Subject: Ring main unit for town substations

We supply switchgear to town utilities, which loop their distribution transformers into 12 kV cable rings. They want a compact SF6 ring main unit with two ring switches and one fused switch for the transformer. We expect to sell 600 a year and aim at a works cost of about 6,000 euros.

It stands in small kiosks, so it may be at most 1,150 mm wide, 900 mm deep over everything and 1,550 mm high, and weigh at most 450 kg. It bolts down with M12. Kiosks reach 40 °C and have no auxiliary supply. The gas must stay in for 30 years, and the enclosure should reach IP4X.

Ratings are 630 A in the ring and 125 A to the transformer, 75 kV impulse, 25 kA for 1 s and 63 kA making. Cables come from below, on EN 50181 connectors: type C for the ring, type A for the transformer. Fuses are DIN 43625, with a 292 mm body, 45 mm caps and barrels up to 70 mm. Existing boards couple on at either side, with phases 115 mm apart front to back, the middle one 381 mm behind the front and 1,248 mm above the floor. The station earth is M12.

One person works it with at most 250 N, and the switching speed must not depend on the hand. It must last 1,000 operations. If any fuse blows, all three poles must open, even while somebody holds the handle. Nobody may reach cables or fuses that aren't earthed. Each operating point takes a 6 mm padlock, and cable voltage is checked at the front with 4 mm probes. An internal fault must vent away from the operator.

Our shop cuts, punches, bends, machines and welds metal. Suppliers near us do castings, forgings, extrusions, plastic and rubber mouldings, cast insulators, springs, plating and coating.

---

**What the gas, the fault and the hand ask for**

- Gas: I design for 0.5 bar over the room's pressure. On the tank's front, 982 × 722 mm, that is 0.05 × 982 × 722 = 35 kN.
- Earth fault: 25 kA for 1 s. In 150 mm² of copper that is 167 A/mm².
- Hand: 250 N at 0.3 m gives 75 N m at most.

**Decisions**

1. **One tank for all three bays.** Three coupled tanks would be easier to swap. But each of the two joints needs two more side walls and six more cast bushings. Twelve bushings more per unit work against the cost aim, and each is one more seal to keep tight for 30 years.

2. **A ribbed 3 mm tank that is also the frame.** A plain front wall, clamped at its edges, would need about 9 mm to stay near 150 MPa (0.43 × 0.05 × 722² / t²). Over about 3.7 m² of tank, 6 mm more steel adds some 175 kg, far more than the ribs weigh, and breaks the 450 kg limit. So the walls are 3 mm stainless 304 with channel ribs, and four 33.7 mm tubes tie front to back. The side walls project as lips, to which base and cabinet are riveted. No separate frame is needed.

3. **Shafts run front to back.** The couplers fix the phases 115 mm apart in depth. With each switch's poles one behind another at that pitch, three straight 40 × 8 busbars run from side to side and the upper contacts bolt directly to them. Poles side by side would need crossing bars in every bay, and a drive that turns a corner.

4. **Two breaks per pole.** A cast epoxy rotor carries twin copper blades, 2 × 30 × 5 mm, that bridge an upper and a lower contact. The ring's smallest bar is the 32 × 8 dropper: 630 / 256 = 2.5 A/mm² away from its screw holes. Steel splitter plates in moulded chutes cool the arcs at the upper contacts; the lower breaks have none.

5. **A separate earthing shaft, 136 mm beside each switch.** A three-position switch would save a shaft. Two shafts let the earthing blades close on a fault with their own spring, and all six drives share the same toggle parts.

6. **A toggle spring sets the speed.** The lever turns a 40 mm crank through 95° to dead centre, compressing the spring from 18.5 to 66 mm: ½ × 23.5 × (66² − 18.5²) = 47 J. The crank pin runs free in a slot until 25° past dead centre, then throws the contacts through 70°. The lever's socket lets the shaft run ahead of the hand. A polyurethane buffer ends the stroke.

7. **The fuse trip has its own energy.** Once the toggle has closed the poles, it can't open them until a hand winds it again. So the feeder's toggle drives a carrier, and a pawl couples this to the rotor's hub against a wound spiral spring that gives 22 J over the stroke. A striker's 80 N passes a rocker (42:24) and a bar (31:28) and gives about 155 N at the push rod, before friction. The pawl needs 58 N.

8. **Fuses lie flat and come out forwards.** An upright fuse, 358 mm over its caps, needs as much again to be drawn: 716 mm above 614 mm of cable space, where the feeder's switch and drive stand. Lying down, it uses the depth we have. Each sits in an epoxy canister with a 72 mm bore, shut by a silicone-sealed plug. The feeder's earthing shaft also lowers a bridge behind the fuses, so both their ends are earthed.

9. **Interlocks follow the earthing shaft.** A selector slides 8 mm and always bars one of a bay's two sockets. Earthing drives a rod down 12 mm, which frees the cable cover and, in the feeder, the fuse cover. An open cable cover drops a bar that keeps the load switch barred. The open fuse cover's bar locks the earth on.

10. **Voltage test without a supply.** A brass screen cast into each cable bushing feeds a capacitive divider behind the 4 mm sockets.

11. **One copper path to earth.** Braids, collector, riser and lead are 150 mm² in full section, and a 25 mm copper stud passes through the tank.

12. **Tank faults vent down and back.** An 80 mm bursting disc under the tank opens at 2 bar into a duct behind the cable bays. Slit flaps in the rear panel let the gas out. This serves the tank only: the cable compartments' backs are closed, and still need flaps into the duct that the tank's gas can't open.

**Making 600 a year near the cost aim**

- Panels, tank sheets and ribs: laser cut and bent. Dies for large panels would not pay at 600 a year. Base sides and partitions are turret punched, because their raised rivet seats are formed there too.
- Blades, 18 switch and 18 earthing per unit: stamped, 10,800 of each a year.
- Bushings, canisters, rotors and rails: epoxy, pressure gelled. Conductors and shaft ends are cast in, and grooved to key them.
- Drive shafts and crank pins: turned. Fuse plugs, socket guards and cover rod guides: injection moulded, with draft.
- One cold-headed shoulder stud serves all 48 points where bushings and canisters are clamped.
- Bought: fuses, ball bearings, lip seals, O-rings, gauge, filling valve, bursting disc, lock, test sockets, cable cleats and fasteners.

**Assembly, from the open tank outwards**

1. Weld the tank shell with roof and back open. Fit collector, riser and bridge guides.
2. Fit cable bushings, canisters, seals and bearings through the walls.
3. Fit droppers, contact rails, shafts and bridge; bolt down the braids. Then fit the couplers' bushings and the busbars.
4. Weld on the lid, leak-test and fill. Tie the test leads underneath.
5. Rivet up the base, lower the tank in, connect its earth lead, and close the rear panel.
6. Hang the cable covers; fit shelf, fuses, trip gear and drives.
7. Fit cabinet, middle covers and fascia. Test bonds and phases.

**Check against the brief**

- Size: met. 1,003 mm wide over rivet heads, 782 deep over the test caps' loops, 1,382 high, against 1,150, 900 and 1,550 mm.
- Mass: estimated at 380 kg with gas and fuses; to be weighed.
- Hand force: met. 41 N m at 0.3 m is 137 N, and 34 N m are left for friction below the 250 N.
- Speed independent of the hand: met. The contacts rest until 25° past dead centre.
- Fuse trip with the lever held: 155 N against 58 N on paper; to be tested.
- Cable connectors (cones C and A), fuses (72 mm bore for 70 mm barrels), couplers' positions (115 mm apart, the middle one 381 mm back and 1,248 mm up), M12 earth and floor bolts, no auxiliary supply: met. Whether the existing boards' couplers fit our inner cones, 60 to 40 mm across, isn't shown: we need their drawing from the buyer.
- Access only when earthed: met at the fuses. The service cover beside the fuse cover is only screwed shut, and through its opening a hand could get to the fuse plugs, so a fixed sheet behind the joint of the two covers shuts them off. Fingers bent over its top would have to hang down 183 mm to touch a plug. Missed for the cables in one case: their covers open only when earthed, but with a cover off the earth can be opened again. The load switch then stays barred. An open cable cover must lock the earth on too, but the flag's arm swings between its bar and the earthing cam, so a way round is still to be found. A cable then has to come off its bushing for its high-voltage test. Padlock: met, the hole is 7.6 mm at its narrowest for a 6 mm shackle. Probes: met, the sockets are 4 mm.
- 75 kV, 63 kA making, heating at 40 °C, the tank's venting and 30-year tightness: to be tested. Venting of the cable compartments: missed. The ribbed walls' stress at 0.5 bar is still to be worked out.
- 25 kA for 1 s: to be tested. In an earth bar 5 mm thick, the 13.5 mm holes would leave only 16.5 × 5 = 82 mm². That is 25,000 / 82 = 305 A/mm², so the bar is 10 mm thick: 16.5 × 10 = 165 mm², or 152 A/mm². Beside the bridge guides the collector has only 27.5 × 5 = 137 mm², or 182 A/mm²; its heating there must be worked out first.
- 1,000 operations: to be tested. The earthing braids bend on only 22 mm inside, so they are bare rope of 0.1 mm strands.
- IP4X: missed. The base and cabinet sides have no spare holes, and rubber plugs shut the 14 × 36 mm slots through which the earth bar is slid in. But the fascia stays open round its sockets, selectors and pegs. Behind the fascia lie the earthed drives and the low-voltage test circuits, but no bare 12 kV parts. Its openings need shutters that leave gaps under 1 mm; their play round the moving parts, and their room behind a padlock's shackle, are not yet settled. The middle covers leave 28 mm open to the shelf's edge below and 2 mm or more at their sides; these gaps must be closed too, clear of the middle covers' swing and the cable covers' lift. At the tank's step the base sides stand 4 mm off its lip, and this gap, some 160 mm high, leads into the outer cable compartments. Their bend reliefs also leave up to 7 × 20 mm open at the rear corners. Both must be shut as well.
- Cost: not costed; castings, copper and bought parts must be priced against the 6,000 euros. Shared drive parts, hand operation and untooled panels serve it.
- Service: a test lead's plug may be pulled only with that bay's cables dead and earthed.
- SF6: as asked, but the EU bars most new switchgear up to 24 kV with it from 2026. The buyer must say where the units will stand.

The model that follows still lacks the earth's lock for an open cable cover, the fascia's shutters, the cable compartments' vents and the closing of the gaps round the middle covers and in the base sides, and can't be released without them.

design.py (build123d, millimetres) builds the pieces and their assembly, and ends with product, the parts list, where each made piece names the folder of its shop programs. Its other words: bodies: what moves as one, the first standing still; joins: how the copies of a body hold; joints: a tree, each at 0 in the pose drawn; stops: copies that meet at the end of a range; loops: pins that close a linkage; followers: pushed along until they touch; springs: their two ends; order: each copy with the way it comes from, and how far; show: about six seconds of the product at work; stands: false if it is held, hung or bolted down; mounted: what a wall, door or bench holds; limbs: a latch, tab or flap that bends as part of its piece; yearly: how many are made in a year; spec: the ratings, loads, sizes and flows of such a product; tools: tool points with their payload; harnesses: wires and cables with their ends, holds and runs, cut to length; fills: oil, gas, sand, potting or vacuum in a vessel, not drawn. Part 1 of 8:

FILE: design.py
"""Three-bay SF6 ring main unit, 12 kV, 630 A: two ring switches and a switch-fuse feeder.

x runs to the right, y back from the covers' faces, z up from the floor. Round pieces are built along
their own z. Plates lie as in the unit, about their pivot or their bay; large panels keep the unit's heights.
"""
import math

from build123d import *


# Main sizes
WIDTH, DEPTH, HEIGHT = 1000, 725, 1380
SHEET = 2  # most panels, bent to an inside radius of one thickness
BEND = 2 * SHEET
BAY_PITCH, CELL_PITCH = 328, 335  # of the switches, of the cable compartments
BAY_X = (-BAY_PITCH, 0, BAY_PITCH)
CELL_X = (-CELL_PITCH, 0, CELL_PITCH)
RING_X, FEEDER_X = BAY_X[:2], BAY_X[2]
RIVET_D, RIVET_HOLE = 4.8, 5
CLEAR = {3: 3.4, 4: 4.5, 5: 5.5, 6: 6.6, 8: 9, 10: 11, 12: 13.5}  # clearance holes by thread
PITCH = {3: 0.5, 4: 0.7, 5: 0.8, 6: 1, 8: 1.25, 10: 1.5, 12: 1.75, 16: 2}  # ISO coarse threads
RELIEF = {4: (2.9, 1.5), 5: (3.7, 2), 8: (6, 3), 12: (10.4, 1.5), 20: (17.7, 2)}  # undercuts: diameter, width; M12 x 1, M20 x 1.5
STUD_HOLE = 9.5
PLAY, TIGHT, SLIP = 0.06, 0.04, 0.2  # off a running shaft, on a pressed one, off a spigot that is welded in
DRAFT = 1  # degrees, on moulded walls

# Gas tank
WALL = 3
TANK_X = 494
INNER_X = TANK_X - WALL
TANK_FRONT, TANK_STEP, TANK_BACK = 170, 478, 722
TANK_FLOOR, TANK_SUMP, TANK_ROOF, TANK_TOP = 614, 463, 1336, 1366
INNER_FLOOR, INNER_FRONT, INNER_BACK = TANK_FLOOR + WALL, TANK_FRONT + WALL, TANK_BACK - WALL
LIP, FRONT_LIP = 28, 32  # the side walls stand out past the shell, for the rivets
ROOF_BEVEL = 32
TANK_CORNER = [(DEPTH, 1326), (686, 1350), (682, TANK_TOP)]
LIFT_EYE, LIFT_EYE_D = (222, 1347), 18
LIFT_SLOT, LIFT_SLOT_W = ((564, 1344), (588, 1344)), 12
DOUBLER_FRONT, DOUBLER_FOOT = 182, 1130
PLUG_WELDS = [(262 + 123 * i, 1142) for i in range(4)] + [(300, 1350), (357, 1358), (470, 1358), (574, 1358), (638, 1358)]
PLUG_WELD_L, PLUG_WELD_W = 44, 8
STIFFENER_Z, STIFFENER_DEEP = (886, 979), 30
TAB_PITCH, TAB_L = 62, 32
TAB_Y = [192 + TAB_PITCH * i for i in range(9)]
RIB_W, RIB_H = 60, 25  # channels against the gas pressure
FLOOR_RIB_Y, ROOF_RIB_X, ROOF_RIB_Y = 325, (-270, 0, 270), (176, 703)
WALL_RIB_H, RIB_VENT, LOW_RIB_Z, TOP_RIB_Z = 40, 10, 655, 1145  # deeper ones on front and back
SIDE_RIB_Y = (INNER_FRONT + WALL_RIB_H, INNER_BACK - 1)
STAY_D, STAY_WALL, STAY_X = 33.7, 1.6, [x + 130 for x in RING_X]  # DN25 tubes tie front and back, so that the glands stay in line
BEARER_Y, BEARER_Z = (585, 630), (890, 950)
MID_RIB_Z = sum(BEARER_Z) / 2
PORT_PITCH, PORT_MID, PORT_Z = 115, 381, 1248
PORT_Y = [PORT_MID + i * PORT_PITCH for i in (-1, 0, 1)]
PORT_HOLE, PORT_RECESS, PORT_COLLAR = 78, 108, 96
PORT_CATCH, CONE_GRIP = 70, 1.5  # across the collar's two bayonet lips; how much a rubber cone is larger than its seat
DOWEL_Z, DOWEL_HOLE = 1176, 10  # guide holes for an extension unit
BURST_Y, BURST_D, BURST_CIRCLE, BURST_RIM = 605, 80, 120, 144
VALVE_AT, DRYER_AT = (-200, 760), (620, 800)  # x and z on the front wall, y and z on the left one
DRYER, DRYER_STUDS = (80, 48, 32), [(-56, 0), (56, 0)]
GAUGE_X, GAUGE_Z, GAUGE_WINDOW = -437, 1319, 52
GAUGE_SEAT, PIPE_Y, PIPE_X, PIPE_D, PIPE_BORE, PIPE_BEND = 50, 68, -370, 10, 6, 25
GAUGE_BLOCK, PIPE_SOCKET, GAUGE_DUCT = (30, 20, 25), 5, 4
GAUGE_THREAD, GAUGE_STEM, GAUGE_SEAL_T = (13.16, 1.337), 11, 3.2  # EN 837 G1/4 with an edge sealing ring
VALVE_THREAD, VALVE_DEEP, VALVE_BORE, VALVE_OUT, VALVE_SEAL_T = (16, 1.5), 14, 8, 26, 1.5
GLAND_D, GLAND_HOLE, VALVE_HOLE, PIPE_HOLE = 58, 45, 24, 14
GASKET_T, GASKET_SET, FOIL_T = 2, 1.6, 0.5  # the bursting disc's gasket, free and clamped, and its foil
EARTH_STUD_AT, EARTH_STUD_D, EARTH_STUD_Z = (-155, 690), 25, (430, 486)  # copper takes an earth fault through the sump
EARTH_BOSS, EARTH_BOSS_HOLE, RISER_Y = (40, 24), 34, 665

# Base
CELL_W, CELL_FRONT, CELL_BACK = 330, 50, 495
JAMB_W, JAMB_TOP = 32, 556
JOGGLE = WIDTH / 2 - SHEET - TANK_X
JOGGLE_RUN, STRIP_H = 11, 29
SIDE_STEP, CABINET_FOOT = 475, 590
DIMPLE_D, DIMPLE_H = 16, 4
RUNNER_Y, RUNNER_Z, RUNNER_LEG = (224, 427), (54, 200), 30
BACK_RIVETS = [(508, 59 + 115 * i) for i in range(4)]
FRONT_TIES, BACK_TIES = [(79, 445), (79, 120)], BACK_RIVETS[0::3]  # where neighbours are riveted together
PARTITION_T = 1.5  # two stand between neighbours
TIE_GAP = CELL_PITCH - CELL_W + 2 * (DIMPLE_H + SHEET - PARTITION_T)
STRIP_RIVETS = [(181 + 85 * i, 600) for i in range(4)] + [(520 + 84 * i, 449) for i in range(3)]
STEP_RIVETS = [(463, 484), (463, 562)]
SILL_RIVETS, SILL_H = [(x, z) for x in (-145, 145) for z in (11, 31)], 68
EARTH_BAR, EARTH_BAR_Z, EARTH_SLOT = (970, 30, 10), 107, (482, 496, 89, 125)  # thick enough beside its holes
EARTH_STRIP = (30, 5)  # the collector and the riser in the tank
EARTH_BOLT_U, EARTH_LEAD = -80, 150  # a second hole in each cell; mm2 of every lead that carries an earth fault
EARTH_BOLT_X, TANK_BOLT_X = (*CELL_X, CELL_X[2] + EARTH_BOLT_U), CELL_X[0] + EARTH_BOLT_U  # for each bay's screens and the station; for the tank
ANCHOR_Y = (110, 465)  # M12 floor bolts, reached from the cable compartments with the gland plates out
REAR_SHEET, REAR_RIVETS = 1, [(x, z) for x in (-482, 482) for z in (40, 220, 400)]
FLAP, FLAP_SLIT = (110, 46, 146), 0.8  # half width, foot and top of a relief flap
CABLE_Y, CABLE_D, GROMMET_HOLE = 355, 36, 40
DECK_X, DECK_Y = 141, (250, 401)  # holes in the runners' ledges
CLEAT, CLEAT_SCREWS = (76, 60, 30), 56

# Covers and cabinet
COVER_W, COVER_Z, COVER_DEEP, COVER_LIFT = 326, (48, 571), 32, 14
COVER_RIVETS = [(18, 124 + 129 * i) for i in range(4)]
HOOK_X, HOOK_Y, HOOK_Z, HOOK_SPIGOT = 147, 49.6, (160, 480), 6
HOOK_HEAD, HOOK_NECK, HOOK_PLAY = 16, 8, 1  # a cover's studs, and their play all round in the keyholes
REST_D, REST_Z, REST_HALF, COVER_OFF = 8, 82, 56, 20  # the bar on which a cover's foot swings, and the lift that frees it
REST_Y = SHEET + REST_D / 2 + 0.2
LUG_SHEET = 3  # what is welded inside the covers
SLIT, LEDGE_Y, STRIP_FOOT = 0.6, 28, 64  # what stays open round a shut cable cover; the ledge under it; where its strips' returns start
HANDLE_Z, HANDLE_SPAN, HANDLE_OUT, HANDLE_D, HANDLE_BEND = 457, 88, 34, 8, 12
HANDLE_TAP = (4, 10)  # thread and depth
CABINET_X = TANK_X + SHEET
CABINET_FRONT, RETURN_W = 24, 22
CABINET_RIVETS = [(153, 857 + 111 * i) for i in range(5)] + [(156, 600)]
SHELF_RIVETS = [(73, 600), (104, 600)]
ROOF_RIVETS = [(x, y) for x in (-483, 483) for y in (45, 100, 155)]
WIRE_PLUG, WIRE_PLUG_HOLE = (76, 1275), 50
MID_Z, MID_SPLIT, MID_DEEP = (592, 879), 27, 22
MID_SCREWS = [(-421, 868), (-47, 868)]
RAIL_Z, RAIL_RIVETS = (858, 888, 914), [(-482, 868), (482, 868)]
FUSE_GUARD_X, FUSE_GUARD_RIVET = 30, (39, 868)  # between the middle bay's drop bar and the fuse cover's left stay
PIVOT_Y, PIVOT_Z, HINGE_X = 12, 602, (-380, -40, 80, 430)  # of the middle covers
HINGE_RIVETS = [(16, 68), (16, 88)]
COVER_STAY_X, STAY_FOOT, STAY_HEAD, STAY_W = (58, 466), (18, 677), (40, 868), 14  # the fuse cover's two stays; y and z of their pins
LOCK_X, LOCK_Z, LOCK_D, LOCK_FLATS = 325, 840, 19, 16
FASCIA_FOOT = 884
FASCIA_SCREW_Z = (901, 1362)
FASCIA_SCREW_X = [x + side * 117 for x in BAY_X for side in (-1, 1)]
CLINCH_HOLE = 6.4
TEST_U, TEST_Z = (-42, 0, 42), 1316
TEST_X = [x - 16 + u for x in BAY_X for u in TEST_U]
TETHER, TETHER_ANGLE = 22, 125
GUARD, GUARD_BORE, GUARD_WALL = (40, 56, 14), 26, 2.5
PADLOCK_D, PADLOCK_UP, GUARD_RING = 7.5, 10.5, 18  # a 6 mm shackle across the ring bars the lever; a body 20 thick clears the fascia
CAP_D, CAP_L, CAP_LOOP = 17, 26, 54
GUARD_SCREWS = [(x, z) for x in (-13, 13) for z in (-21, 21)]
WINDOW, WINDOW_U, SECOND_WINDOW_U, WINDOW_Z = 16, 38, 62, 1087
PANE, GAUGE_PANE, PANE_T = 23, 60, 2  # glued behind the fascia
BOARD, BOARD_T, BOARD_Y, BOARD_SLOT = (-58, 58, -18, 24), 1.6, 24, (5.8, 1.2)  # behind each three test sockets
BOARD_CORNER, HEADER_PITCH, HEADER_BACK = 3, 5.08, 10  # the header for the loom's plug looks down, its pins so far from the edge
HEADER_NETS = ("GND", "L3", "GND", "L2", "GND", "L1", "GND")  # from the right: the earth wire, then core and screen of each lead

# Wiring: u is measured to the right of a bay's middle
COAX_D, PAIR_D, LOOM_D = 5, 8.5, 12  # a test lead of RG58, two together, and a bay's three in their sleeve
SADDLE_L, SADDLE_W, SADDLE_UP, SADDLE_T, SADDLE_BRIDGE = 36, 10, 6, 1, 14  # the tie saddles on the tank
COMB_U, COMB_Y, FLOOR_CLIP_Y = (-45, 40), 400, 325  # under the tank the leads gather from the left, above the cables' connectors
LOOM_X = (*[x + 78 for x in RING_X], FEEDER_X + 148)  # where the looms pass the shelf, either side of the fuse gear
LOOM_Y, LOOM_HOLE = 152, 20
TRUNK_U, RING_CLIP_Z, TRUNK_CLIP_Z = 134, 790, [900 + 110 * i for i in range(4)]  # each loom climbs the tank to the right of its drive
SHELF_BOW, FEEDER_GAP, FEEDER_GAP_Z = (190, 585), (483.5, 157), (665, 790)  # y and z under the shelf; x and y of the way past the fuses' holding plate
ARCH, SERVICE_LOOP, JACKET_END = (112, 1300), (60, 45, 1185), (31, 1247)  # y and z over the drive; u, y and z of the loop's foot; y and z under the plug
LOOP_CLIP, LOOP_CLIP_D, LOOP_CLIP_T, LOOP_CLIP_REACH = (116, 165), 12, 1.2, 14  # the service loop's P-clip: its screw, as u and height over the shafts
BOARD_EARTH = (153, 1130)  # u and z of a board's earth stud on the tank
BOND, BOARD_WIRE = 6, 2.5  # mm2 of a cover's bonding lead and of a board's earth wire
EARTH_FLANGE, EARTH_STUD_L = (14, 2), 14  # their M6 weld studs have a bare flange, on which the whole lug lies
FUSE_BOND, SERVICE_BOND = (185, 661), (-460, 661)  # x and z of the two studs of a middle cover's bonding lead
FASCIA_STUD, FASCIA_BOND = (-290, 940), (-255, 915)  # x and z on the fascia, where the lead leaves sideways over the rail, and on the tank
BOND_L, BOND_BOW = (200, 220, 280), [(FUSE_BOND[0], 75, 622), (-485, 75, 622), (-215, 100, 850)]  # free lengths; the slack lies clear of the interlocks
TANK_LEAD_L, TANK_LEAD_BOW = 405, (CELL_X[0], 600, 320)  # through the plenum, clear of the bursting disc
# Free lengths of a loom's runs, in a ring bay and in the feeder's; the loop lets the fascia stand 100 off while its plugs are pulled
LOOM_L = {"L1": (90, 90), "L2": (80, 80), "L3": (140, 150), "comb": (87, 87), "gather": (100, 150), "rise": (380, 495), "step": (135, None),
          "trunk": (111, 111), "earth": (90, 90), "arch": (175, 175), "loop": (220, 220), "tails": (37, 37)}

# Drives: u is measured to the right of a bay's middle or of a shaft, angles anticlockwise as seen from the front
SHAFT_Z, EARTH_U, SWITCH_U = 1085, -102, 34
SHAFT_GAP = SWITCH_U - EARTH_U
SHAFT_D, NOSE_D, FLATS, SPIGOT_D, PIN_D = 20, 18, 14, 8, 12
NOSE_T, NOSE_L, LEVER_PLAY = 8, 14, 105  # the blade that the lever turns, and its free angle in the socket
TANK_SHAFT_D, BEARING_D, SQUARE, SQUARE_D = 25, 47, 19, 24  # the shafts into the tank end in squares
BEARING_SEAT, BEARING_HOUSING = TANK_SHAFT_D + 0.01, BEARING_D - 0.02  # k5 and N7 for a bearing 6005
CRANK_R, CRANK_W, CRANK_HUB, CRANK_SWING, THROW = 40, 34, 22, 190, 70
CRANK_REST, LOST_MOTION = 90 - CRANK_SWING / 2, CRANK_SWING - THROW
SWIVEL_UP, SWIVEL_SEAT, SPRING_SEAT, ROD_THREAD = 194, 8, 32, 10
STOP_H, STOP_SPIGOT, END_PLAY = 8, 10, 0.2
# 23.5 N/mm and 47 J: 41 N m to wind, 30 N m where the contacts start and 17 N m where they end, against 15 N m of contact friction
SPRING_OD, SPRING_WIRE, SPRING_COILS, SPRING_FREE = 36, 5.5, 14, 180
PLATE_T, WEB_T, CAM_T, DISC_T, FLAG_T = 4, 6, 8, 15, 1.5
NOSE_Y, FLAG_Y, CAM_Y, FRONT_PLATE_Y, WEB_Y, TOGGLE_Y, DISC_Y, REAR_PLATE_Y = -3, 12, 61.5, 72, (85, 105), 98, 118, 134
GLAND_Y = (REAR_PLATE_Y + PLATE_T, 185)
DRIVE_PLATE, DRIVE_WINDOW, LOWER_WINDOW = (-152, 122, -120, 208), (-115, 85, 82, 168), (-110, 80, -102, -56)
PILLARS = [(u, v) for u in (-138, 107) for v in (-105, 194)]
CAM_R, CAM_LIFT, SELECTOR_TRAVEL, SELECTOR_T = 35, 12, 8, 8
SELECTOR_U = 92  # its knob, from the earthing shaft
SELECTOR_PINS, SELECTOR_SCREW = [(44, 48), (100, 48)], (72, 48)  # a pin over each nose takes a forced lever
SELECTOR_TAIL = (209, SELECTOR_SCREW[1])  # a second screw far along the bar takes the knob's tipping: it locks only above a friction of 0.6
SELECTOR_NOSE, NOTCH_PLAY, SLIDER_SHOULDER, SCREW_SLOT = 12, 1, 10, 5.5
STEM_D, STEM_SPIGOT, KNOB_H = 6, 5, 6.5
DISC_R, DISC_HUB, FLAG_R, FLAG_ANGLE = 54, 20.5, 60, -74
ARM_D, ARM_ROOT, ARM_SPIGOT, ARM_TAP = 8, (12, 80), 10, (3, 6)  # the flag's arm; its root's diameter and start
BUFFER_ANGLE, BUFFER_SPAN, BUFFER_T, OVERRUN = 238, 60, 16, 7  # the output plate sinks this far into its buffer at each end of the stroke
STOP_BAR_D, BUFFER_BORE = 20, 16
DETENT_U, DETENT_Y, DETENT_T, DETENT_BEND = (EARTH_U + SWITCH_U) / 2, (117.5, 129.5), 0.8, 3.2  # one leaf for both output plates
DETENT_ROOT, DETENT_SLOPE, DETENT_FLANK, DETENT_FREE = 16, 4, 62, 12  # half its flat middle; the angles of arms, noses and preload
DETENT_SCREW_V, DETENT_LIFT, NOTCH_D, NOTCH_AT = 46, 3, 7, (0, DISC_R + 1)

# The feeder's trip gear, drawn open and latched: the toggle works a carrier, and a pawl couples this to the rotor's hub against a spiral that stays wound
CARRIER_T, CARRIER_BORE, TRIP_HUB_R, TRIP_HUB_T = 8, 32, 33, DISC_T / 2
CARRIER_Y = DISC_Y + TRIP_HUB_T + END_PLAY
SET_BACK, RESET_PLAY = 1, 1.5  # degrees that the carrier can pass its latched place, to the buffer and to the hub
POST_R, POST_ANGLES, ARBOR_ANGLES, POST_D = 70, (281, 236), (256, 212), 10  # two pins hold each end of the spiral
POST_THREAD, POST_END, ARBOR_L, DOG_L = (8, 11), 166, 40, 45
# Wound 107 degrees, the spiral opens the contacts with 27 falling to 9 N m, 22 J, at 900 MPa
SPIRAL_W, SPIRAL_T, SPIRAL_Y, SPIRAL_PITCH, SPIRAL_EYE, SPIRAL_WIND = 20, 3, 140, 6, 190, 107
EYE_PLAY = 0.5  # on the radius of its hooks
LATCH_R, LATCH_ANGLE, LATCH_STEP = 60, 261, 2.5  # the carrier's tooth, and how deep the pawl hooks it
PAWL_BORE, PAWL_HUB, PAWL_SWING = 14, 24, 11
PAWL_TAIL, PAWL_TOE = (18, 337, 6), 91.5  # the tail is an arc off the shaft's centre: by how much, which way, its width; its greatest reach
PUSH_U, PUSH_GAP = -10, 1.2  # the push rod stands this far under the closed switch's pawl

# Cover interlock
ROD_Y, ROD_D, ROD_GUIDE_Z, GUIDE_SCREWS, GUIDE_FOOT = 66, 8, 1006, (-20, -11), 3
ROD_CAM_T, FOLLOWER_R, FOLLOWER_D = 5, 42, 4  # the rod's pin runs in a closed groove
PEG_Z, PEG_D = 986, 11
FINGER_Y, FINGER_Z, FINGER_L, FINGER_SWING, FINGER_TAIL = 77, 585, 45, 60, 16
FINGER_ANCHOR, FINGER_RIVETS = (47, -30), [(18, 10), (18, 42)]  # from the spindle
TONGUE_TIP = 3
ROD_FOOT = FINGER_Z + CAM_LIFT / 2 + TONGUE_TIP
CATCH_Z, HASP_Z, COLLAR_PIN = FINGER_Z - FINGER_L - 1, 844, 10

# Drop bars: each stands on a cover and falls without it; a cable cover's then bars the load switch, the fuse cover's locks the earth on
FUSE_DROP_U, CABLE_DROP_U, DROP_FOOT_U = -50, 69, 124  # from the earthing shaft; the long bar's foot passes between two fuse plugs
DROP_HEAD, DROP_W, DROP_T, DROP_FALL = 14, 8, 5, 9
DROP_Y = FRONT_PLATE_Y - END_PLAY - DROP_T
FORK_V, TOOTH_V, TOOTH_H, TOOTH_PLAY = -48, -86, 8, 0.5  # the tops of the selector's prong and of its tooth
CABLE_DROP_SCREW, FUSE_DROP_SCREW, FUSE_DROP_PINS, FUSE_DROP_LIFT = (CABLE_DROP_U, -105), (-39, -72), [(-36, 45), (-36, 118)], 4
RAMP_Y, RAMP_Z, RAMP_SLOPE = 74, 535, 40  # where a ramp's flat ends

# Switches
BUSBAR, CONTACT_T, CONTACT_W, CONTACT_R = (828, 40, 8), 10, 30, 68
POLE_Y = [y + (BUSBAR[2] + CONTACT_T) / 2 for y in PORT_Y]
CLOSURE, EDGE_R, LEAD_R = 1, 2, 4  # a tongue's rounded edge lifts each earthing blade 0.5 off its seat: the pair then floats on its springs
SPREAD, BOLT_SPREAD = CLOSURE / 2 - TIGHT, 0.3  # blades are drawn lifted, as on their tongues; those that rock on their roots, so much at the screw
BLADE_SPRING = (10, 1.6, 5, 20)  # outside, wire, coils, free length: 22.5 N/mm
BLADE_SPRING_L, EARTH_SPRING_L = 16.4, 13.4  # each end of a switch blade presses with 81 N, an earthing blade's tip with 90
JAW = CONTACT_T - CLOSURE
PAIR_FLOAT, BLADE_BEVEL = 0.9, (1.5, 30)  # a switch pair follows its tongues so far either way; its lead-in's depth and angle
BLADE_R, BLADE_W, BLADE_T, BLADE_BOLT_R = 90, 30, 5, 34.5
ROTOR_Y, ROTOR_D, HUB_D, HUB_L, STUB_GRIP = (192, 612), 40, 56, 40, 30
SPLINE_D, SPLINE_L, FLUTE_D, FLUTE_DEEP = 36, 40, 13, 4  # six round flutes pass the buffer's 290 N m into the resin at 21 MPa
JOURNAL_D, JOURNAL_END, REAR_BUSH_D, STUB_D = 25, 643, 28, 30
REAR_FLOAT = 3  # the ball bearing alone locates a tank shaft: its rear end floats so far either way
EARTH_R, EARTH_W, EARTH_T, EARTH_REST, EARTH_BOLT_R = 90, 24, 4, -115, 58
EARTH_SHAFT_D, BLADE_HOLE = 28, 6.2
EARTH_TOE = (85, 9)  # its radius, and the angle by which it leads its blade
STAR_BAR, STAR_SEAT, STAR_Y, STAR_LUG_Y = (25, 10), 10, (255, 558), 540  # the star link, on a flat of the earthing shaft
STAR_HOLES = {8: [y + PORT_PITCH / 2 for y in POLE_Y[:2]], 10: [STAR_LUG_Y]}
STAR_LUG_SKEW, BRAID_U, BRAID_TURN = 15, 10, -35  # a braid leaves nearly along its shaft, and winds down to the earth collector in half a coil
BRAID_L, BRAID_BOW = 200, [(17, 604, 1060), (57, 606, 1065), (79, 581, 1044)]  # between its lugs; its way, as u from the shaft, y and z
BRAID_END = (25, 11.5, 22)  # its pressed end on the star link: palm, thickness, reach
BRIDGE_BRAID_U, BRIDGE_LUG_TURN, BRIDGE_TAB = -60, 25, (440, 652)  # the bridge's braid: its bolt, its lug's rise, and its tab on the collector
BRIDGE_BRAID_L, BRIDGE_BOW = 225, [(306, 688, 866), (349, 699, 840), (394, 678, 835)]  # it swings behind the bridge's fingers
BUS_SCREW_V, TANG_X = (-10, 10), 402
RAIL_SCREWS, DROPPER_SCREW_V, DROPPER_TOP = [(-11, -112), (11, -112)], (-137, -157), -127
RAIL_U, RAIL_W, RAIL_STUD_Y, RAIL_FOOT, LUG_T = 42, 30, (197, 604), 18, 14
CHUTE_TILT, CHUTE_GAP, CHUTE_WALL, CHUTE_SCREW_V = 20, 36, 4, (112, 128)
SPLITTER, SPLITTER_R, SPLITTER_U, CHUTE_U = (40, 38, 1.5), 74, (-16, -4, 8), (-24, 18)
BARB, BARB_UP, BARB_L = 0.6, 3, 4  # on each leg of a splitter: how far it stands out, its height on the leg, its ramp
BEARER_STUDS = [(-90, MID_RIB_Z), (20, MID_RIB_Z)]
SUPPORT_Z, SUPPORT_LUG = TOP_RIB_Z + RIB_W / 2, 20
SADDLE_H = 19

# Bushings and bars
PHASE_U, BUSHING_Z, TERMINAL_Y = (-95, 0, 95), 538, 610
FLANGE_D, FLANGE_T, CLAMP_T, BUSHING_HOLE = 88, 12, 4, 54
RING_ROD, FEEDER_ROD, PORT_ROD, BAR_TAP = 25, 18, 28, (8, 18)  # conductors, and the thread in their inner ends
KEY_W, KEY_DEEP, KEY_Z = 4, 1, (-70, 90, 110)  # grooves that key an insert in its resin
SCREEN, SCREEN_Z, SCREEN_PIN = (44, 1), (-18, 16), (3, 48)  # a capacitive tap of 10 to 15 pF
TAP_THREAD, TAP_SEAT, TAP_RING_T = 10, 44, 0.8  # M3 at the pin's end: its lead's ring lies between two nuts, just over the clamping plate
PAD_T = 4  # flat sealing pads, seam welded to the walls
STUD_SHOULDER, STUD_NECK, STUD_THREAD = 14, 7.2, (FLANGE_T + 2, FLANGE_T + 15)
BAIL_V, BAIL_EYE, BAIL_HOLE = 45, (20, 20), 6  # above and below each type A cone
CONE_C = (46, 56, 90, 70, 28)  # EN 50181 outer cone C: tip, foot, length, collar, foot from the wall
CONE_A = (31, 32.5, 48, 48.5, 48)  # EN 50181 outer cone A
BUSHING_STUDS = [(u, v) for u in (-140, -47.5, 47.5, 140) for v in (-50, 50)]
PORT_STUDS = [(u, v) for u in (-160, -57.5, 57.5, 160) for v in (-56, 56)]
PORT_FLANGE, PORT_BODY, PORT_L, PORT_CONE = 104, 84, 71, (60, 40, 46)
CORD, GROOVE_DEEP, GROOVE_W = 3, 2.3, 4  # O-rings, squeezed 23 %
BUSHING_RING, PORT_RING, CANISTER_RING = 66, 86, 104  # their bores
DROPPER, LINK, TAIL_TOP = (32, 8), (25, 5), 35
RUN_Z, RUN_U = 695, (PHASE_U[0] + 12, PHASE_U[1])  # where the front and middle droppers run back, clear of the side rib
BRACE_Y, BRACE_T, BRACE_SHED = 530, 20, 12

# Fuse gear
FUSE_PITCH, FUSE_MID, FUSE_Z = 124, 288, 725
FUSE_X = [FUSE_MID + i * FUSE_PITCH for i in (-1, 0, 1)]
FUSE_BODY, FUSE_D, FUSE_CAP, FUSE_CAP_L, FUSE_START = 292, 67, 45, 33, 42  # DIN 43625; its start behind the wall
FUSE_END = FUSE_START + FUSE_BODY + 2 * FUSE_CAP_L
CANISTER_D, CANISTER_BORE, CANISTER_FLANGE, CANISTER_MOUTH = 96, 72, 120, -30  # it takes barrels to 70 across
CANISTER_CONE = 80  # the mouth tapers, so that air passes the plug until the last 10 mm of its way
CLIP_BASE, TAP_AT, TAP_UP = 6, 62, 47  # the front terminal: behind the wall, above the axis
POST_H, BOSS_D, BOSS_SEAT = 24, 20, 37
CLIP_L, CLIP_D, CLIP_BORE, CLIP_HOLE = 36, 55, FUSE_CAP + 0.5, 12
REAR_FLOOR, NUT_WELL, CLIP_WASHER, CLIP_NUT_H = 14, (28, 9), (25, 1.5), 6  # a socket reaches the rear clip's nut down the canister
COIL_CORD, COIL_SQUEEZE, COIL_Z = 3, 0.6, CLIP_BASE + 1 + FUSE_CAP_L / 2  # canted coil contacts, on the middle of each cap
CLIP_WIRE = (0.5, 0.35)  # the front clip grips harder, so that the fuse comes out with its plug
FUSE_STUDS = [(u, v) for u in (-176, -62, 62, 176) for v in (-62, 62)]
HOLDER_Y = TANK_FRONT - PAD_T - FLANGE_T - CLAMP_T
PLUG_Y, PLUG_EARS, EAR_W, EAR_T, EAR_RECESS = 124, [(-45, -45), (45, 45)], 14, 6, (10, 2.5)
JACK_D, JACK_L, JACK_GROOVE = 6, 16, (4, 0.8)  # the plug's two captive screws jack it 10 mm out of its cone; DIN 6799 groove
PLUG_GRIP, GRIP_DOWN, GRIP_HOLE = 36, 27, 22  # a ring for the finger
SEAL_GRIP, SEAL_HEAD, SEAL_SHANK, SEAL_THREAD = 0.4, (40, 14), 26, (20, 1.5)  # the cone's squeeze; its rigid core
SEAL_SCREWS, SEAL_TAP = [(-14, 0), (14, 0)], (5, 10)
STRIKER_BORE, TRIP_COLLAR, PIN_RING, PIN_GROOVE = 12, (16, 4), (9, 1.5), (9.5, 24, 26)  # the bore takes strikers to 10 across
ROCKER_Y, ROCKER_ARM, ROCKER_TIPS, ROCKER_TIP, STRIKE = 108, 40, (-42, 24), 3, 18
TRIP_BAR_Y, TRIP_BAR_Z, TRIP_BAR_HALF = 102, 820, 150
TRIP_U, TRIP_V, TRIP_WINDOW = 40, -46, 9
TRIP_LIFT, TRIP_D = 10, 6
TRIP_ROD_Y, TRIP_STEP_V, TRIP_GUIDE_Z = 130, -100, (860, 950)
BRIDGE_Z, BRIDGE_CRANK, BRIDGE_RODS, BRIDGE_ROD_Y = 850, 55, (205, 325), 606
GUIDE_D, GUIDE_Z, GUIDE_COLLAR, GUIDE_BUSH = 18, (880, 972), (26, 9), (14, 12)  # with PTFE bushes it locks only above a friction of 0.4
BUMPER_H, BUMPER_GAP, STOP_WASHER, BRIDGE_TAP = 15, 0.5, (28, 3), (8, 13)  # a buffer on each end of a guide, and the rod's washers that land on them
BRIDGE_BOLT_V, FINGER_PIN = (-10, 10), (6, 14)  # each pair of fingers has a sprung screw below and a dowel above
YOKE_T, YOKE_PIN_D, YOKE_HALF, BRIDGE_CRANK_T = 8, 10, 24, 10


def polar(radius, angle, about=(0, 0)):
    return about[0] + radius * math.cos(math.radians(angle)), about[1] + radius * math.sin(math.radians(angle))


CRANK_PIN = polar(CRANK_R, CRANK_REST)
BUFFER_AT = polar(CRANK_R, BUFFER_ANGLE)
TOGGLE_L = math.dist(CRANK_PIN, (0, SWIVEL_UP))
TOGGLE_OUT = math.dist(polar(CRANK_R, CRANK_REST - OVERRUN), (0, SWIVEL_UP)) - TOGGLE_L
TOGGLE_LEAN = math.degrees(math.asin(CRANK_PIN[0] / TOGGLE_L))
SPRING_L = TOGGLE_L - SPRING_SEAT - SWIVEL_SEAT
BRIDGE_PIN = polar(BRIDGE_CRANK, 180 - THROW / 2, (FEEDER_X + EARTH_U, SHAFT_Z))
BRIDGE_STROKE = 2 * (BRIDGE_PIN[1] - SHAFT_Z)
TRIP_X, PUSH_X = (FEEDER_X + SWITCH_U + u for u in (TRIP_U, PUSH_U))
POSTS, ARBORS = [polar(POST_R, a) for a in POST_ANGLES], [polar(CRANK_R, a) for a in ARBOR_ANGLES]
EYE_R, SPIRAL_EYES = (POST_D + SPIRAL_T) / 2 + EYE_PLAY, [polar(CRANK_R - EYE_PLAY, ARBOR_ANGLES[0]), polar(POST_R - EYE_PLAY, POST_ANGLES[1])]
PAWL_AT, PAWL_PEG, PAWL_ANCHOR = POSTS[0], polar(POST_R, 266), polar(24, 255)
PEG_WAY, PEG_WAY_D = polar(1.8, 279, PAWL_PEG), 7.8
BURST_STUDS = [polar(BURST_CIRCLE / 2, 60 * i) for i in range(6)]


# Sketches
def outline(*points):
    """A face through (u, v) or (u, v, corner radius)."""
    if sum(a[0] * b[1] - a[1] * b[0] for a, b in zip(points, points[1:] + points[:1])) < 0:
        points = points[::-1]
    corners = []
    for before, here, after in zip(points[-1:] + points[:-1], points, points[1:] + points[:1]):
        corner, radius = Vector(*here[:2]), here[2] if len(here) > 2 else 0
        if not radius:
            corners.append([corner])
            continue
        back, on = (Vector(*before[:2]) - corner).normalized(), (Vector(*after[:2]) - corner).normalized()
        half = math.radians(back.get_angle(on)) / 2
        leg, rise = radius / math.tan(half), radius / math.sin(half) - radius
        corners.append([corner + back * leg, corner + (back + on).normalized() * rise, corner + on * leg])
    edges = []
    for here, after in zip(corners, corners[1:] + corners[:1]):
        if len(here) > 1:
            edges.append(Edge.make_three_point_arc(*here))
        if (after[0] - here[-1]).length > 1e-6:
            edges.append(Edge.make_line(here[-1], after[0]))
    return Face(Wire(edges))


def rect(u0, u1, v0, v1, radius=0):
    return outline((u0, v0, radius), (u1, v0, radius), (u1, v1, radius), (u0, v1, radius))


def pads(wide, high, centres=((0, 0),), radius=0):
    return [rect(u - wide / 2, u + wide / 2, v - high / 2, v + high / 2, radius) for u, v in centres]


def discs(d, centres=((0, 0),)):
    return [Face(Wire.make_circle(d / 2, Plane((u, v, 0)))) for u, v in centres]


def slot(start, end, wide):
    way = math.degrees(math.atan2(end[1] - start[1], end[0] - start[0]))
    return outline(*[(*polar(wide / math.sqrt(2), way + turn, about), wide / 2) for about, turn in ((end, -45), (end, 45), (start, 135), (start, 225))])


def arc(radius, start, end, about=(0, 0)):
    return Edge.make_three_point_arc(*[polar(radius, angle, about) for angle in (start, (start + end) / 2, end)])


def arc_slot(radius, start, end, wide):
    half = wide / 2
    return Face(Wire([arc(radius + half, start, end), arc(half, end, end + 180, polar(radius, end)),
                      arc(radius - half, end, start), arc(half, start + 180, start + 360, polar(radius, start))]))


def sector(radius, start, end):
    return Face(Wire([Edge.make_line((0, 0), polar(radius, start)), arc(radius, start, end), Edge.make_line(polar(radius, end), (0, 0))]))


def double_d(d, across):
    """A circle with a flat above and below."""
    r, a = d / 2, math.degrees(math.asin(across / d))
    return Face(Wire([arc(r, -a, a), Edge.make_line(polar(r, a), polar(r, 180 - a)), arc(r, 180 - a, 180 + a),
                      Edge.make_line(polar(r, 180 + a), polar(r, -a))]))


def square_drive(fit=0):
    """The square with turned corners at the end of a shaft, or in its hub."""
    return (discs(SQUARE_D + fit)[0] & pads(SQUARE + fit, SQUARE + fit)[0]).face()


def square_flats(fit):
    """What is milled off a shaft for its square."""
    return (discs(2 * SQUARE_D)[0] - pads(SQUARE + fit, SQUARE + fit)[0]).face()


def flats(across):
    """What is milled off a shaft, above and below."""
    return pads(40, 20, [(0, hand * (across / 2 + 10)) for hand in (-1, 1)])


def folded(thick, *points, radius=None, shift=0):
    """The section of a bent sheet: the points follow one face, the metal lies to their left."""
    radius = radius or (thick if thick < WALL else math.ceil(1.25 * thick))
    ways = [(Vector(*b) - Vector(*a)).normalized() for a, b in zip(points, points[1:])]
    right, left = [], []
    for point, before, after in zip(points, ways[:1] + ways, ways + ways[-1:]):
        mitre = Vector(-before.Y - after.Y, before.X + after.X) / (1 + before.dot(after))
        turn = before.cross(after).Z
        radii = (0, 0) if abs(turn) < 1e-9 else (radius + thick, radius) if turn > 0 else (radius, radius + thick)
        for face, off, r in ((right, shift, radii[0]), (left, shift + thick, radii[1])):
            face.append((point[0] + mitre.X * off, point[1] + mitre.Y * off, r))
    return outline(*right, *left[::-1])


def band(wide, *points, radius=10):
    """A strip of even width about a line."""
    return folded(wide, *points, radius=radius, shift=-wide / 2)


def laid(plane, way, sketches):
    faces = [plane * face for sketch in sketches for face in (sketch if isinstance(sketch, list) else [sketch])]
    return [face if face.normal_at().dot(Vector(way)) > 0 else -face for face in faces]


def front(y, *sketches):
    """Sketches in x and z, to be extruded toward +y."""
    return laid(Plane.XZ.offset(-y), (0, 1, 0), sketches)


def side(x, *sketches):
    """Sketches in y and z, to be extruded toward +x."""
    return laid(Plane.YZ.offset(x), (1, 0, 0), sketches)


def level(z, *sketches):
    """Sketches in x and y, to be extruded toward +z."""
    return laid(Plane.XY.offset(z), (0, 0, 1), sketches)


def profile(*points):
    """Half a section in radius and z, to be revolved about z."""
    return Plane.XZ * outline(*points)


def steps(start, *lands, bore=0):
    """The profile of a stepped shaft: each land is a diameter and the z at which it ends."""
    points, z = [(bore / 2, start)], start
    for d, end in lands:
        points += [(d / 2, z), (d / 2, end)]
        z = end
    return profile(*points, (bore / 2, z))


def rims(builder, *circles):
    """The round edges about z, each named by its diameter and height."""
    return [edge for edge in builder.edges().filter_by(GeomType.CIRCLE) for d, z in circles
            if abs(2 * edge.radius - d) + (edge.arc_center - Vector(0, 0, z)).length < 0.005]


def threaded(d, shoulder, end):
    """The lands of a male thread with its undercut."""
    return (RELIEF[d][0], shoulder + math.copysign(RELIEF[d][1], end - shoulder)), (d, end)


def tap_drill(d, deep, pitch=None):
    """Diameter and depth of the hole for a blind thread."""
    pitch = pitch or PITCH[d]
    return round(d - pitch, 1), deep + math.ceil(2.5 * pitch)


def drilled(mouth, way, *lands):
    """The profile of a blind hole that runs up (1) or down (-1) z: each land is a diameter and a depth; it ends in the drill's point."""
    points, z = [(0, mouth)], mouth
    for d, deep in lands:
        points += [(d / 2, z), (d / 2, mouth + way * deep)]
        z = mouth + way * deep
    return profile(*points, (0, z + way * lands[-1][0] / 2 * math.tan(math.radians(20))))


def tapped(mouth, way, d, deep, pitch=None):
    return drilled(mouth, way, (d, deep), tap_drill(d, deep, pitch))


def hexagon(across):
    return outline(*[polar(across / math.sqrt(3), 60 * i) for i in range(6)])


def moved(centres, u=0, v=0):
    return [(a + u, b + v) for a, b in centres]


# Base
def dimple(hollow=False, thick=SHEET):
    """An embossed seat that sinks toward -x from a sheet's face at x = 0, or the room inside it."""
    top = DIMPLE_D / 2
    with BuildPart() as form:
        if hollow:
            revolve(outline((0, 0), (0, top + DIMPLE_H), (-DIMPLE_H, top), (-DIMPLE_H, 0)), Axis.X)
        else:
            revolve(outline((-thick, 0), (-thick, top + DIMPLE_H), (-thick - DIMPLE_H, top), (-thick - DIMPLE_H, 0)), Axis.X)
    return form.part


def cell_wall(web, front_seats, thick=SHEET):
    """What the right-hand walls of the cable compartments share: jamb, keyholes, dimples and the earth bar's slot; their inner faces lie alike."""
    seats, half, face = [(y, z) for y in RUNNER_Y for z in RUNNER_Z] + BACK_RIVETS + front_seats, CELL_W / 2 - SHEET + thick, CELL_FRONT + SHEET - thick
    boss, hollow, hook = dimple(thick=thick), dimple(hollow=True), HOOK_X - half
    with BuildPart() as wall:
        add(web)
        extrude(level(0, folded(thick, (CELL_W / 2 - JAMB_W - half, face), (0, face), (0, CELL_FRONT + BEND + 1))), JAMB_TOP)
        with Locations(*[(0, y, z) for y, z in seats]):
            add(boss)
            add(hollow, mode=Mode.SUBTRACT)
        extrude(side(0, discs(RIVET_HOLE, seats), rect(*EARTH_SLOT, 2)), -DIMPLE_H - thick, mode=Mode.SUBTRACT)
        extrude(front(face, [slot((hook, z + COVER_LIFT), (hook, z + COVER_OFF), HOOK_HEAD + 2 * HOOK_PLAY) for z in HOOK_Z]), thick,
                mode=Mode.SUBTRACT)  # keyholes, kept free of paint like the rivets' seats
        extrude(front(face, [slot((hook, z + HOOK_PLAY), (hook, z + COVER_LIFT), HOOK_NECK + 2 * HOOK_PLAY) for z in HOOK_Z]), thick, mode=Mode.SUBTRACT)
        extrude(front(face, discs(RIVET_HOLE, moved(SILL_RIVETS[2:], -half))), thick, mode=Mode.SUBTRACT)
    return wall.part


def joggled(foot, top):
    """A side's section, stepped in at its top to lie on the tank's lip."""
    return folded(SHEET, (0, foot), (0, top - STRIP_H - JOGGLE_RUN), (-JOGGLE, top - STRIP_H), (-JOGGLE, top))


def make_base_side_right():
    start, end, relief = CELL_FRONT + BEND, DEPTH - BEND, 4
    root = TANK_SUMP - STRIP_H - JOGGLE_RUN - relief
    with BuildPart() as web:
        extrude(side(0, rect(start, end, BEND + 1, root)), -SHEET)
        extrude(front(start, joggled(root, TANK_FLOOR)), SIDE_STEP - start)
        extrude(front(SIDE_STEP + relief, joggled(root, TANK_SUMP)), end - SIDE_STEP - relief)
        fillet(web.edges().filter_by(Axis.X).group_by(Axis.Z)[-1].sort_by(Axis.Y)[-1], 22)
        extrude(side(0, rect(start, TANK_FRONT + 0.5, CABINET_FOOT - 0.5, TANK_FLOOR)), -JOGGLE - SHEET, mode=Mode.SUBTRACT)
        extrude(front(start + relief, folded(SHEET, (-36, 0), (0, 0), (0, BEND + 1))), end - start - 2 * relief)  # foot
        extrude(level(0, folded(SHEET, (0, end - 1), (0, DEPTH), (-30, DEPTH))), root - relief)  # rear flange
        extrude(side(0, discs(RIVET_HOLE, STRIP_RIVETS + STEP_RIVETS)), -JOGGLE - SHEET, mode=Mode.SUBTRACT)
        extrude(level(0, discs(CLEAR[12], [(-20, y) for y in ANCHOR_Y])), SHEET, mode=Mode.SUBTRACT)
        extrude(front(DEPTH, discs(RIVET_HOLE, moved(REAR_RIVETS[3:], -WIDTH / 2))), -SHEET, mode=Mode.SUBTRACT)
    return cell_wall(web.part, [])


def other_hand(piece):
    with BuildPart() as twin:
        add(piece)
        mirror(about=Plane.YZ, mode=Mode.REPLACE)
    return twin.part


def make_base_side_left():
    return other_hand(make_base_side_right())


def partition(closed):
    """The tank and the shelf stand on its upper edge; a rear flange shuts the gap to the next cell against arc gas"""
    start, end, shelf = CELL_FRONT + BEND, CELL_BACK + 50, TANK_FLOOR - SHEET
    edge = end - BEND if closed else end
    with BuildPart() as web:
        extrude(side(0, outline((start, 0), (edge, 0), (edge, TANK_SUMP), (TANK_STEP - 1, TANK_SUMP, 2), (TANK_STEP - 1, TANK_FLOOR, 5),
                                (TANK_FRONT + 2, TANK_FLOOR), (TANK_FRONT + 2, shelf), (start, shelf))), -PARTITION_T)
        if closed:
            extrude(level(0, folded(PARTITION_T, (0, edge), (0, end), (14, end))), TANK_SUMP)
    return cell_wall(web.part, FRONT_TIES, PARTITION_T)


def make_partition_right():
    return partition(closed=True)


def make_partition_left():
    return other_hand(partition(closed=False))


def make_sill():
    half, foot = CELL_W / 2 - 5, 126
    with BuildPart() as sill:
        extrude(front(0, rect(-half, half, 0, SILL_H)), SHEET)
        extrude(front(0, rect(-foot - SHEET, foot + SHEET, 0, BEND + 1), discs(RIVET_HOLE, SILL_RIVETS)), SHEET, mode=Mode.SUBTRACT)
        extrude(side(-foot, folded(SHEET, (0, BEND + 1), (0, 0), (25, 0))), 2 * foot)
    return sill.part


def make_sill_ledge():  # shuts the slot under a cable cover
    half, foot, back, jamb = STRIP_X - SHEET - SLIT, COVER_Z[0] - SLIT - SHEET, CELL_FRONT - END_PLAY, CELL_W / 2 - JAMB_W - SLIT
    with BuildPart() as ledge:
        extrude(front(COVER_DEEP + 2, folded(SHEET, (-half, STRIP_FOOT - SLIT), (-half, foot), (half, foot), (half, STRIP_FOOT - SLIT))), back - COVER_DEEP - 2)
        extrude(level(foot, rect(BEND - half, half - BEND, LEDGE_Y, back), rect(-jamb, jamb, back, CELL_FRONT + SHEET)), SHEET)
    return ledge.part


CELL_INNER = CELL_W / 2 - SHEET - DIMPLE_H  # from a compartment's middle to the dimples' seats

def make_cell_back():  # behind the dimples its flanges flare out to the walls, where arc gas presses them shut
    flat, foot, top = CELL_INNER - BEND - 1, 127, TANK_SUMP - STRIP_H - JOGGLE_RUN - 1
    flange = [(CELL_INNER, 0), (CELL_INNER, 28), (CELL_INNER + DIMPLE_H, 42)]
    with BuildPart() as back:
        extrude(level(BEND, folded(SHEET, *[(-x, y) for x, y in flange[::-1]], *flange)), top - BEND)
        extrude(front(0, rect(-flat, flat, BEND, TANK_SUMP), rect(-foot, foot, 0, BEND)), SHEET)
        extrude(side(0, discs(RIVET_HOLE, moved(BACK_RIVETS, -CELL_BACK))), CELL_INNER, both=True, mode=Mode.SUBTRACT)
        extrude(front(0, discs(CLEAR[12], [(u, EARTH_BAR_Z) for u in (0, EARTH_BOLT_U)])), SHEET, mode=Mode.SUBTRACT)
    return back.part


RUNNER_MID = sum(RUNNER_Y) / 2


def make_runner():
    half, leg = 120, RUNNER_LEG / 2
    with BuildPart() as runner:
        extrude(front(-half, folded(SHEET, (0, -leg), (0, leg), (-RUNNER_LEG, leg))), 2 * half)
        extrude(side(0, discs(RIVET_HOLE, [(y - RUNNER_MID, 0) for y in RUNNER_Y])), -SHEET, mode=Mode.SUBTRACT)
        extrude(level(leg, discs(RIVET_HOLE, [(DECK_X - CELL_INNER, y - RUNNER_MID) for y in DECK_Y])), -SHEET, mode=Mode.SUBTRACT)
    return runner.part


def gland_half(start, end, screw_y):
    """Aluminium, parted on the cables' line: no iron closes round a phase, and cables go in with their connectors on."""
    half, rim = CELL_INNER - 1, 15
    with BuildPart() as plate:
        extrude(front(start, folded(SHEET, (-half, rim), (-half, 0), (half, 0), (half, rim))), end - start)
        extrude(level(0, discs(GROMMET_HOLE, [(u, CABLE_Y) for u in PHASE_U]), discs(CLEAR[6], [(x, screw_y) for x in (-DECK_X, DECK_X)])),
                SHEET, mode=Mode.SUBTRACT)
    return plate.part


def make_gland_plate():
    return gland_half(CELL_FRONT + BEND + 1, CABLE_Y, DECK_Y[0])


def make_rear_gland_plate():
    return gland_half(CABLE_Y, CELL_BACK - 1, DECK_Y[1])


CLEAT_Y, CLEAT_UP = CABLE_Y + CLEAT[1] / 2, 24


def make_cleat_rail():
    half, shift = CELL_INNER - 4, CELL_PITCH - BAY_PITCH
    screws = [u + hand * CLEAT_SCREWS / 2 for u in PHASE_U for hand in (-1, 1)]
    with BuildPart() as rail:
        extrude(side(-half, folded(SHEET, (16, 2 * CLEAT_UP), (0, 2 * CLEAT_UP), (0, 0), (30, 0))), 2 * half)
        extrude(front(0, [slot((x - shift, CLEAT_UP), (x + shift, CLEAT_UP), CLEAR[6]) for x in screws]), SHEET, mode=Mode.SUBTRACT)
        extrude(level(0, discs(RIVET_HOLE, [(x, DECK_Y[1] - CLEAT_Y) for x in (-DECK_X, DECK_X)])), SHEET, mode=Mode.SUBTRACT)
    return rail.part


def make_rear_panel():  # the gas of an internal arc bends its three slit flaps open, toward the floor
    half, foot, top = FLAP
    slits = [band(FLAP_SLIT, (x - half, top), (x - half, foot), (x + half, foot), (x + half, top)) for x in BAY_X]
    with BuildPart() as panel:
        extrude(front(0, rect(-INNER_X + 0.5, INNER_X - 0.5, BEND, TANK_SUMP - SLIT, 3)), REAR_SHEET)
        extrude(front(0, slits, discs(RIVET_HOLE, REAR_RIVETS)), REAR_SHEET, mode=Mode.SUBTRACT)
    return panel.part


def make_earth_bar():  # drawn bar with rounded edges; a first nut on each bolt holds it for good, a second takes the lugs
    length, wide, thick = EARTH_BAR
    with BuildPart() as bar:
        extrude(side(-length / 2, pads(thick, wide, [(-thick / 2, 0)], 1)), length)
        extrude(front(0, discs(CLEAR[12], [(x, 0) for x in (*EARTH_BOLT_X, TANK_BOLT_X)])), -thick, mode=Mode.SUBTRACT)
    return bar.part


def make_earth_slot_plug():  # shuts the slot in a base side; z runs outward from the side's face
    near, far, low, high = EARTH_SLOT
    tall, wide = high - low, far - near
    with BuildPart() as plug:
        extrude(level(-SHEET, pads(tall, wide, radius=2)), SHEET)
        extrude(level(0, pads(tall + 6, wide + 6, radius=5)), 1.5)
        extrude(level(-SHEET - 1.5, pads(tall + 1.2, wide + 1.2, radius=2.6)), 1.5)
    return plug.part


# Covers
def pan(x0, x1, z0, z1, deep):
    """A cover with its face at y = 0 and four edges folded back."""
    with BuildPart() as cover:
        extrude(level(z0 + BEND, folded(SHEET, (x0, deep), (x0, 0), (x1, 0), (x1, deep))), z1 - z0 - 2 * BEND)
        extrude(side(x0 + BEND, folded(SHEET, (deep, z1), (0, z1), (0, z0), (deep, z0))), x1 - x0 - 2 * BEND)
        for x in (x0, x1 - SHEET):  # the side flanges close the corners
            extrude(side(x, rect(BEND + 1, deep, z0, z1)), SHEET)
    return cover.part


def make_cable_cover():
    blank = pan(-COVER_W / 2, COVER_W / 2, *COVER_Z, COVER_DEEP)
    with BuildPart() as cover:
        add(blank)
        extrude(level(COVER_Z[1], rect(BEND - COVER_W / 2, COVER_W / 2 - BEND, COVER_DEEP, CELL_FRONT - SLIT)), -SHEET)  # reaches the apron
        extrude(side(0, discs(RIVET_HOLE, COVER_RIVETS)), COVER_W / 2, both=True, mode=Mode.SUBTRACT)
        extrude(front(0, discs(CLEAR[4], [(hand * HANDLE_SPAN / 2, HANDLE_Z) for hand in (-1, 1)])), SHEET, mode=Mode.SUBTRACT)
    return cover.part


STRIP_X = COVER_W / 2 - SHEET


def make_hook_strip_right():
    with BuildPart() as strip:
        extrude(level(STRIP_FOOT, folded(SHEET, (0, 6), (0, HOOK_Y), (-26, HOOK_Y))), COVER_Z[1] - SHEET - SLIT - STRIP_FOOT)
        extrude(side(0, rect(6, 44, COVER_Z[0], STRIP_FOOT)), -SHEET)  # laps the ledge's ear
        extrude(side(0, discs(RIVET_HOLE, COVER_RIVETS)), -SHEET, mode=Mode.SUBTRACT)
        extrude(front(HOOK_Y, discs(HOOK_SPIGOT, [(HOOK_X - STRIP_X, z) for z in HOOK_Z])), -SHEET, mode=Mode.SUBTRACT)
    return strip.part


def make_hook_strip_left():
    return other_hand(make_hook_strip_right())


def make_cover_stud():  # plug welded in a hook strip; its bare neck hangs in a jamb's keyhole, and bonds the cover there
    head = CELL_FRONT + SHEET + SLIT - HOOK_Y
    with BuildPart() as stud:
        revolve(steps(head + 3, (HOOK_HEAD, head), (HOOK_NECK, 0), (HOOK_SPIGOT - SLIP, -SHEET)))
        chamfer(rims(stud, (HOOK_HEAD, head + 3)), 1.5)
    return stud.part


def make_foot_clip():
    back, top = 2 * REST_Y - SHEET, REST_D / 2 + 1
    with BuildPart() as clip:
        extrude(side(0, folded(SHEET, (SHEET, top + 28), (SHEET, top + back - SHEET), (back, top), (back, REST_D / 2 - COVER_OFF + 0.2))),
                REST_HALF - 0.3, both=True)
    return clip.part


def make_rest_arm():  # arched over the swing of the cover's lower flange
    half, sill, foot = REST_D / 2, CELL_FRONT + SHEET - REST_Y, COVER_Z[0] + 4 - REST_Z
    with BuildPart() as arm:
        extrude(side(-PLATE_T / 2, outline((1 - half, 0), (half + 3, 0, 1), (half + 3, 15, 4), (sill - 12, 15, 4), (sill - 12, foot, 3), (sill, foot),
                                           (sill, 25, 10),
                                           (1 - half, 25, 10))), PLATE_T)
        extrude(side(-PLATE_T / 2, discs(REST_D)), PLATE_T, mode=Mode.SUBTRACT)
    return arm.part


def make_rest_bar():
    half = REST_HALF + PLATE_T + 4
    with BuildPart() as bar:
        revolve(steps(-half, (REST_D, half)))
    return bar.part


def cover_ramp(wide, drop):
    """A tongue that lifts a drop bar as its cover is swung shut."""
    tip = RAMP_Y + drop / math.tan(math.radians(RAMP_SLOPE))
    with BuildPart() as ramp:
        extrude(side(-wide / 2, folded(LUG_SHEET, (tip, -drop), (RAMP_Y, 0), (SHEET, 0), (SHEET, -30))), wide)
    return ramp.part


def make_cable_cover_ramp():  # deep enough for the cover's lift
    return cover_ramp(30, DROP_FALL + COVER_OFF + 10)


def make_fuse_cover_ramp():
    return cover_ramp(20, DROP_FALL + 10)


def make_cover_catch():  # reaches under the interlock's finger; its cheeks are welded to the skin, and take a pull of 1 kN at 60 MPa
    half, reach, bend, deep = 25, FINGER_Y + 4, 7, 36
    with BuildPart() as catch:
        extrude(side(0, folded(LUG_SHEET, (0, 28), (0, -LUG_SHEET), (reach, -LUG_SHEET))), half - bend, both=True)
        extrude(front(bend + 4, folded(LUG_SHEET, (half, -bend - 1), (half, 0), (-half, 0), (-half, -bend - 1))), reach - bend - 4)
        for x in (-half, half - LUG_SHEET):
            extrude(side(x, outline((0, -bend - 1), (reach, -bend - 1), (reach, -16), (0, -deep))), LUG_SHEET)
    return catch.part


HANDLE_WAY = [(hand * HANDLE_SPAN / 2, y, 0) for hand, y in ((-1, 0), (-1, -HANDLE_OUT), (1, -HANDLE_OUT), (1, 0))]


def make_handle():
    half = HANDLE_SPAN / 2
    with BuildPart() as handle:
        with BuildLine() as bow:
            FilletPolyline(*HANDLE_WAY, radius=HANDLE_BEND)
        sweep(front(0, discs(HANDLE_D, [(-half, 0)])), bow.wire())
        for x in (-half, half):
            revolve(Pos(x, 0) * Rot(90, 0, 0) * tapped(0, 1, *HANDLE_TAP), Axis((x, 0, 0), (0, 1, 0)), mode=Mode.SUBTRACT)
    return handle.part


def make_service_cover():
    blank = pan(-CABINET_X, MID_SPLIT - 1, *MID_Z, MID_DEEP)
    with BuildPart() as cover:
        add(blank)
        extrude(front(0, discs(CLEAR[5], MID_SCREWS)), SHEET, mode=Mode.SUBTRACT)
    return cover.part
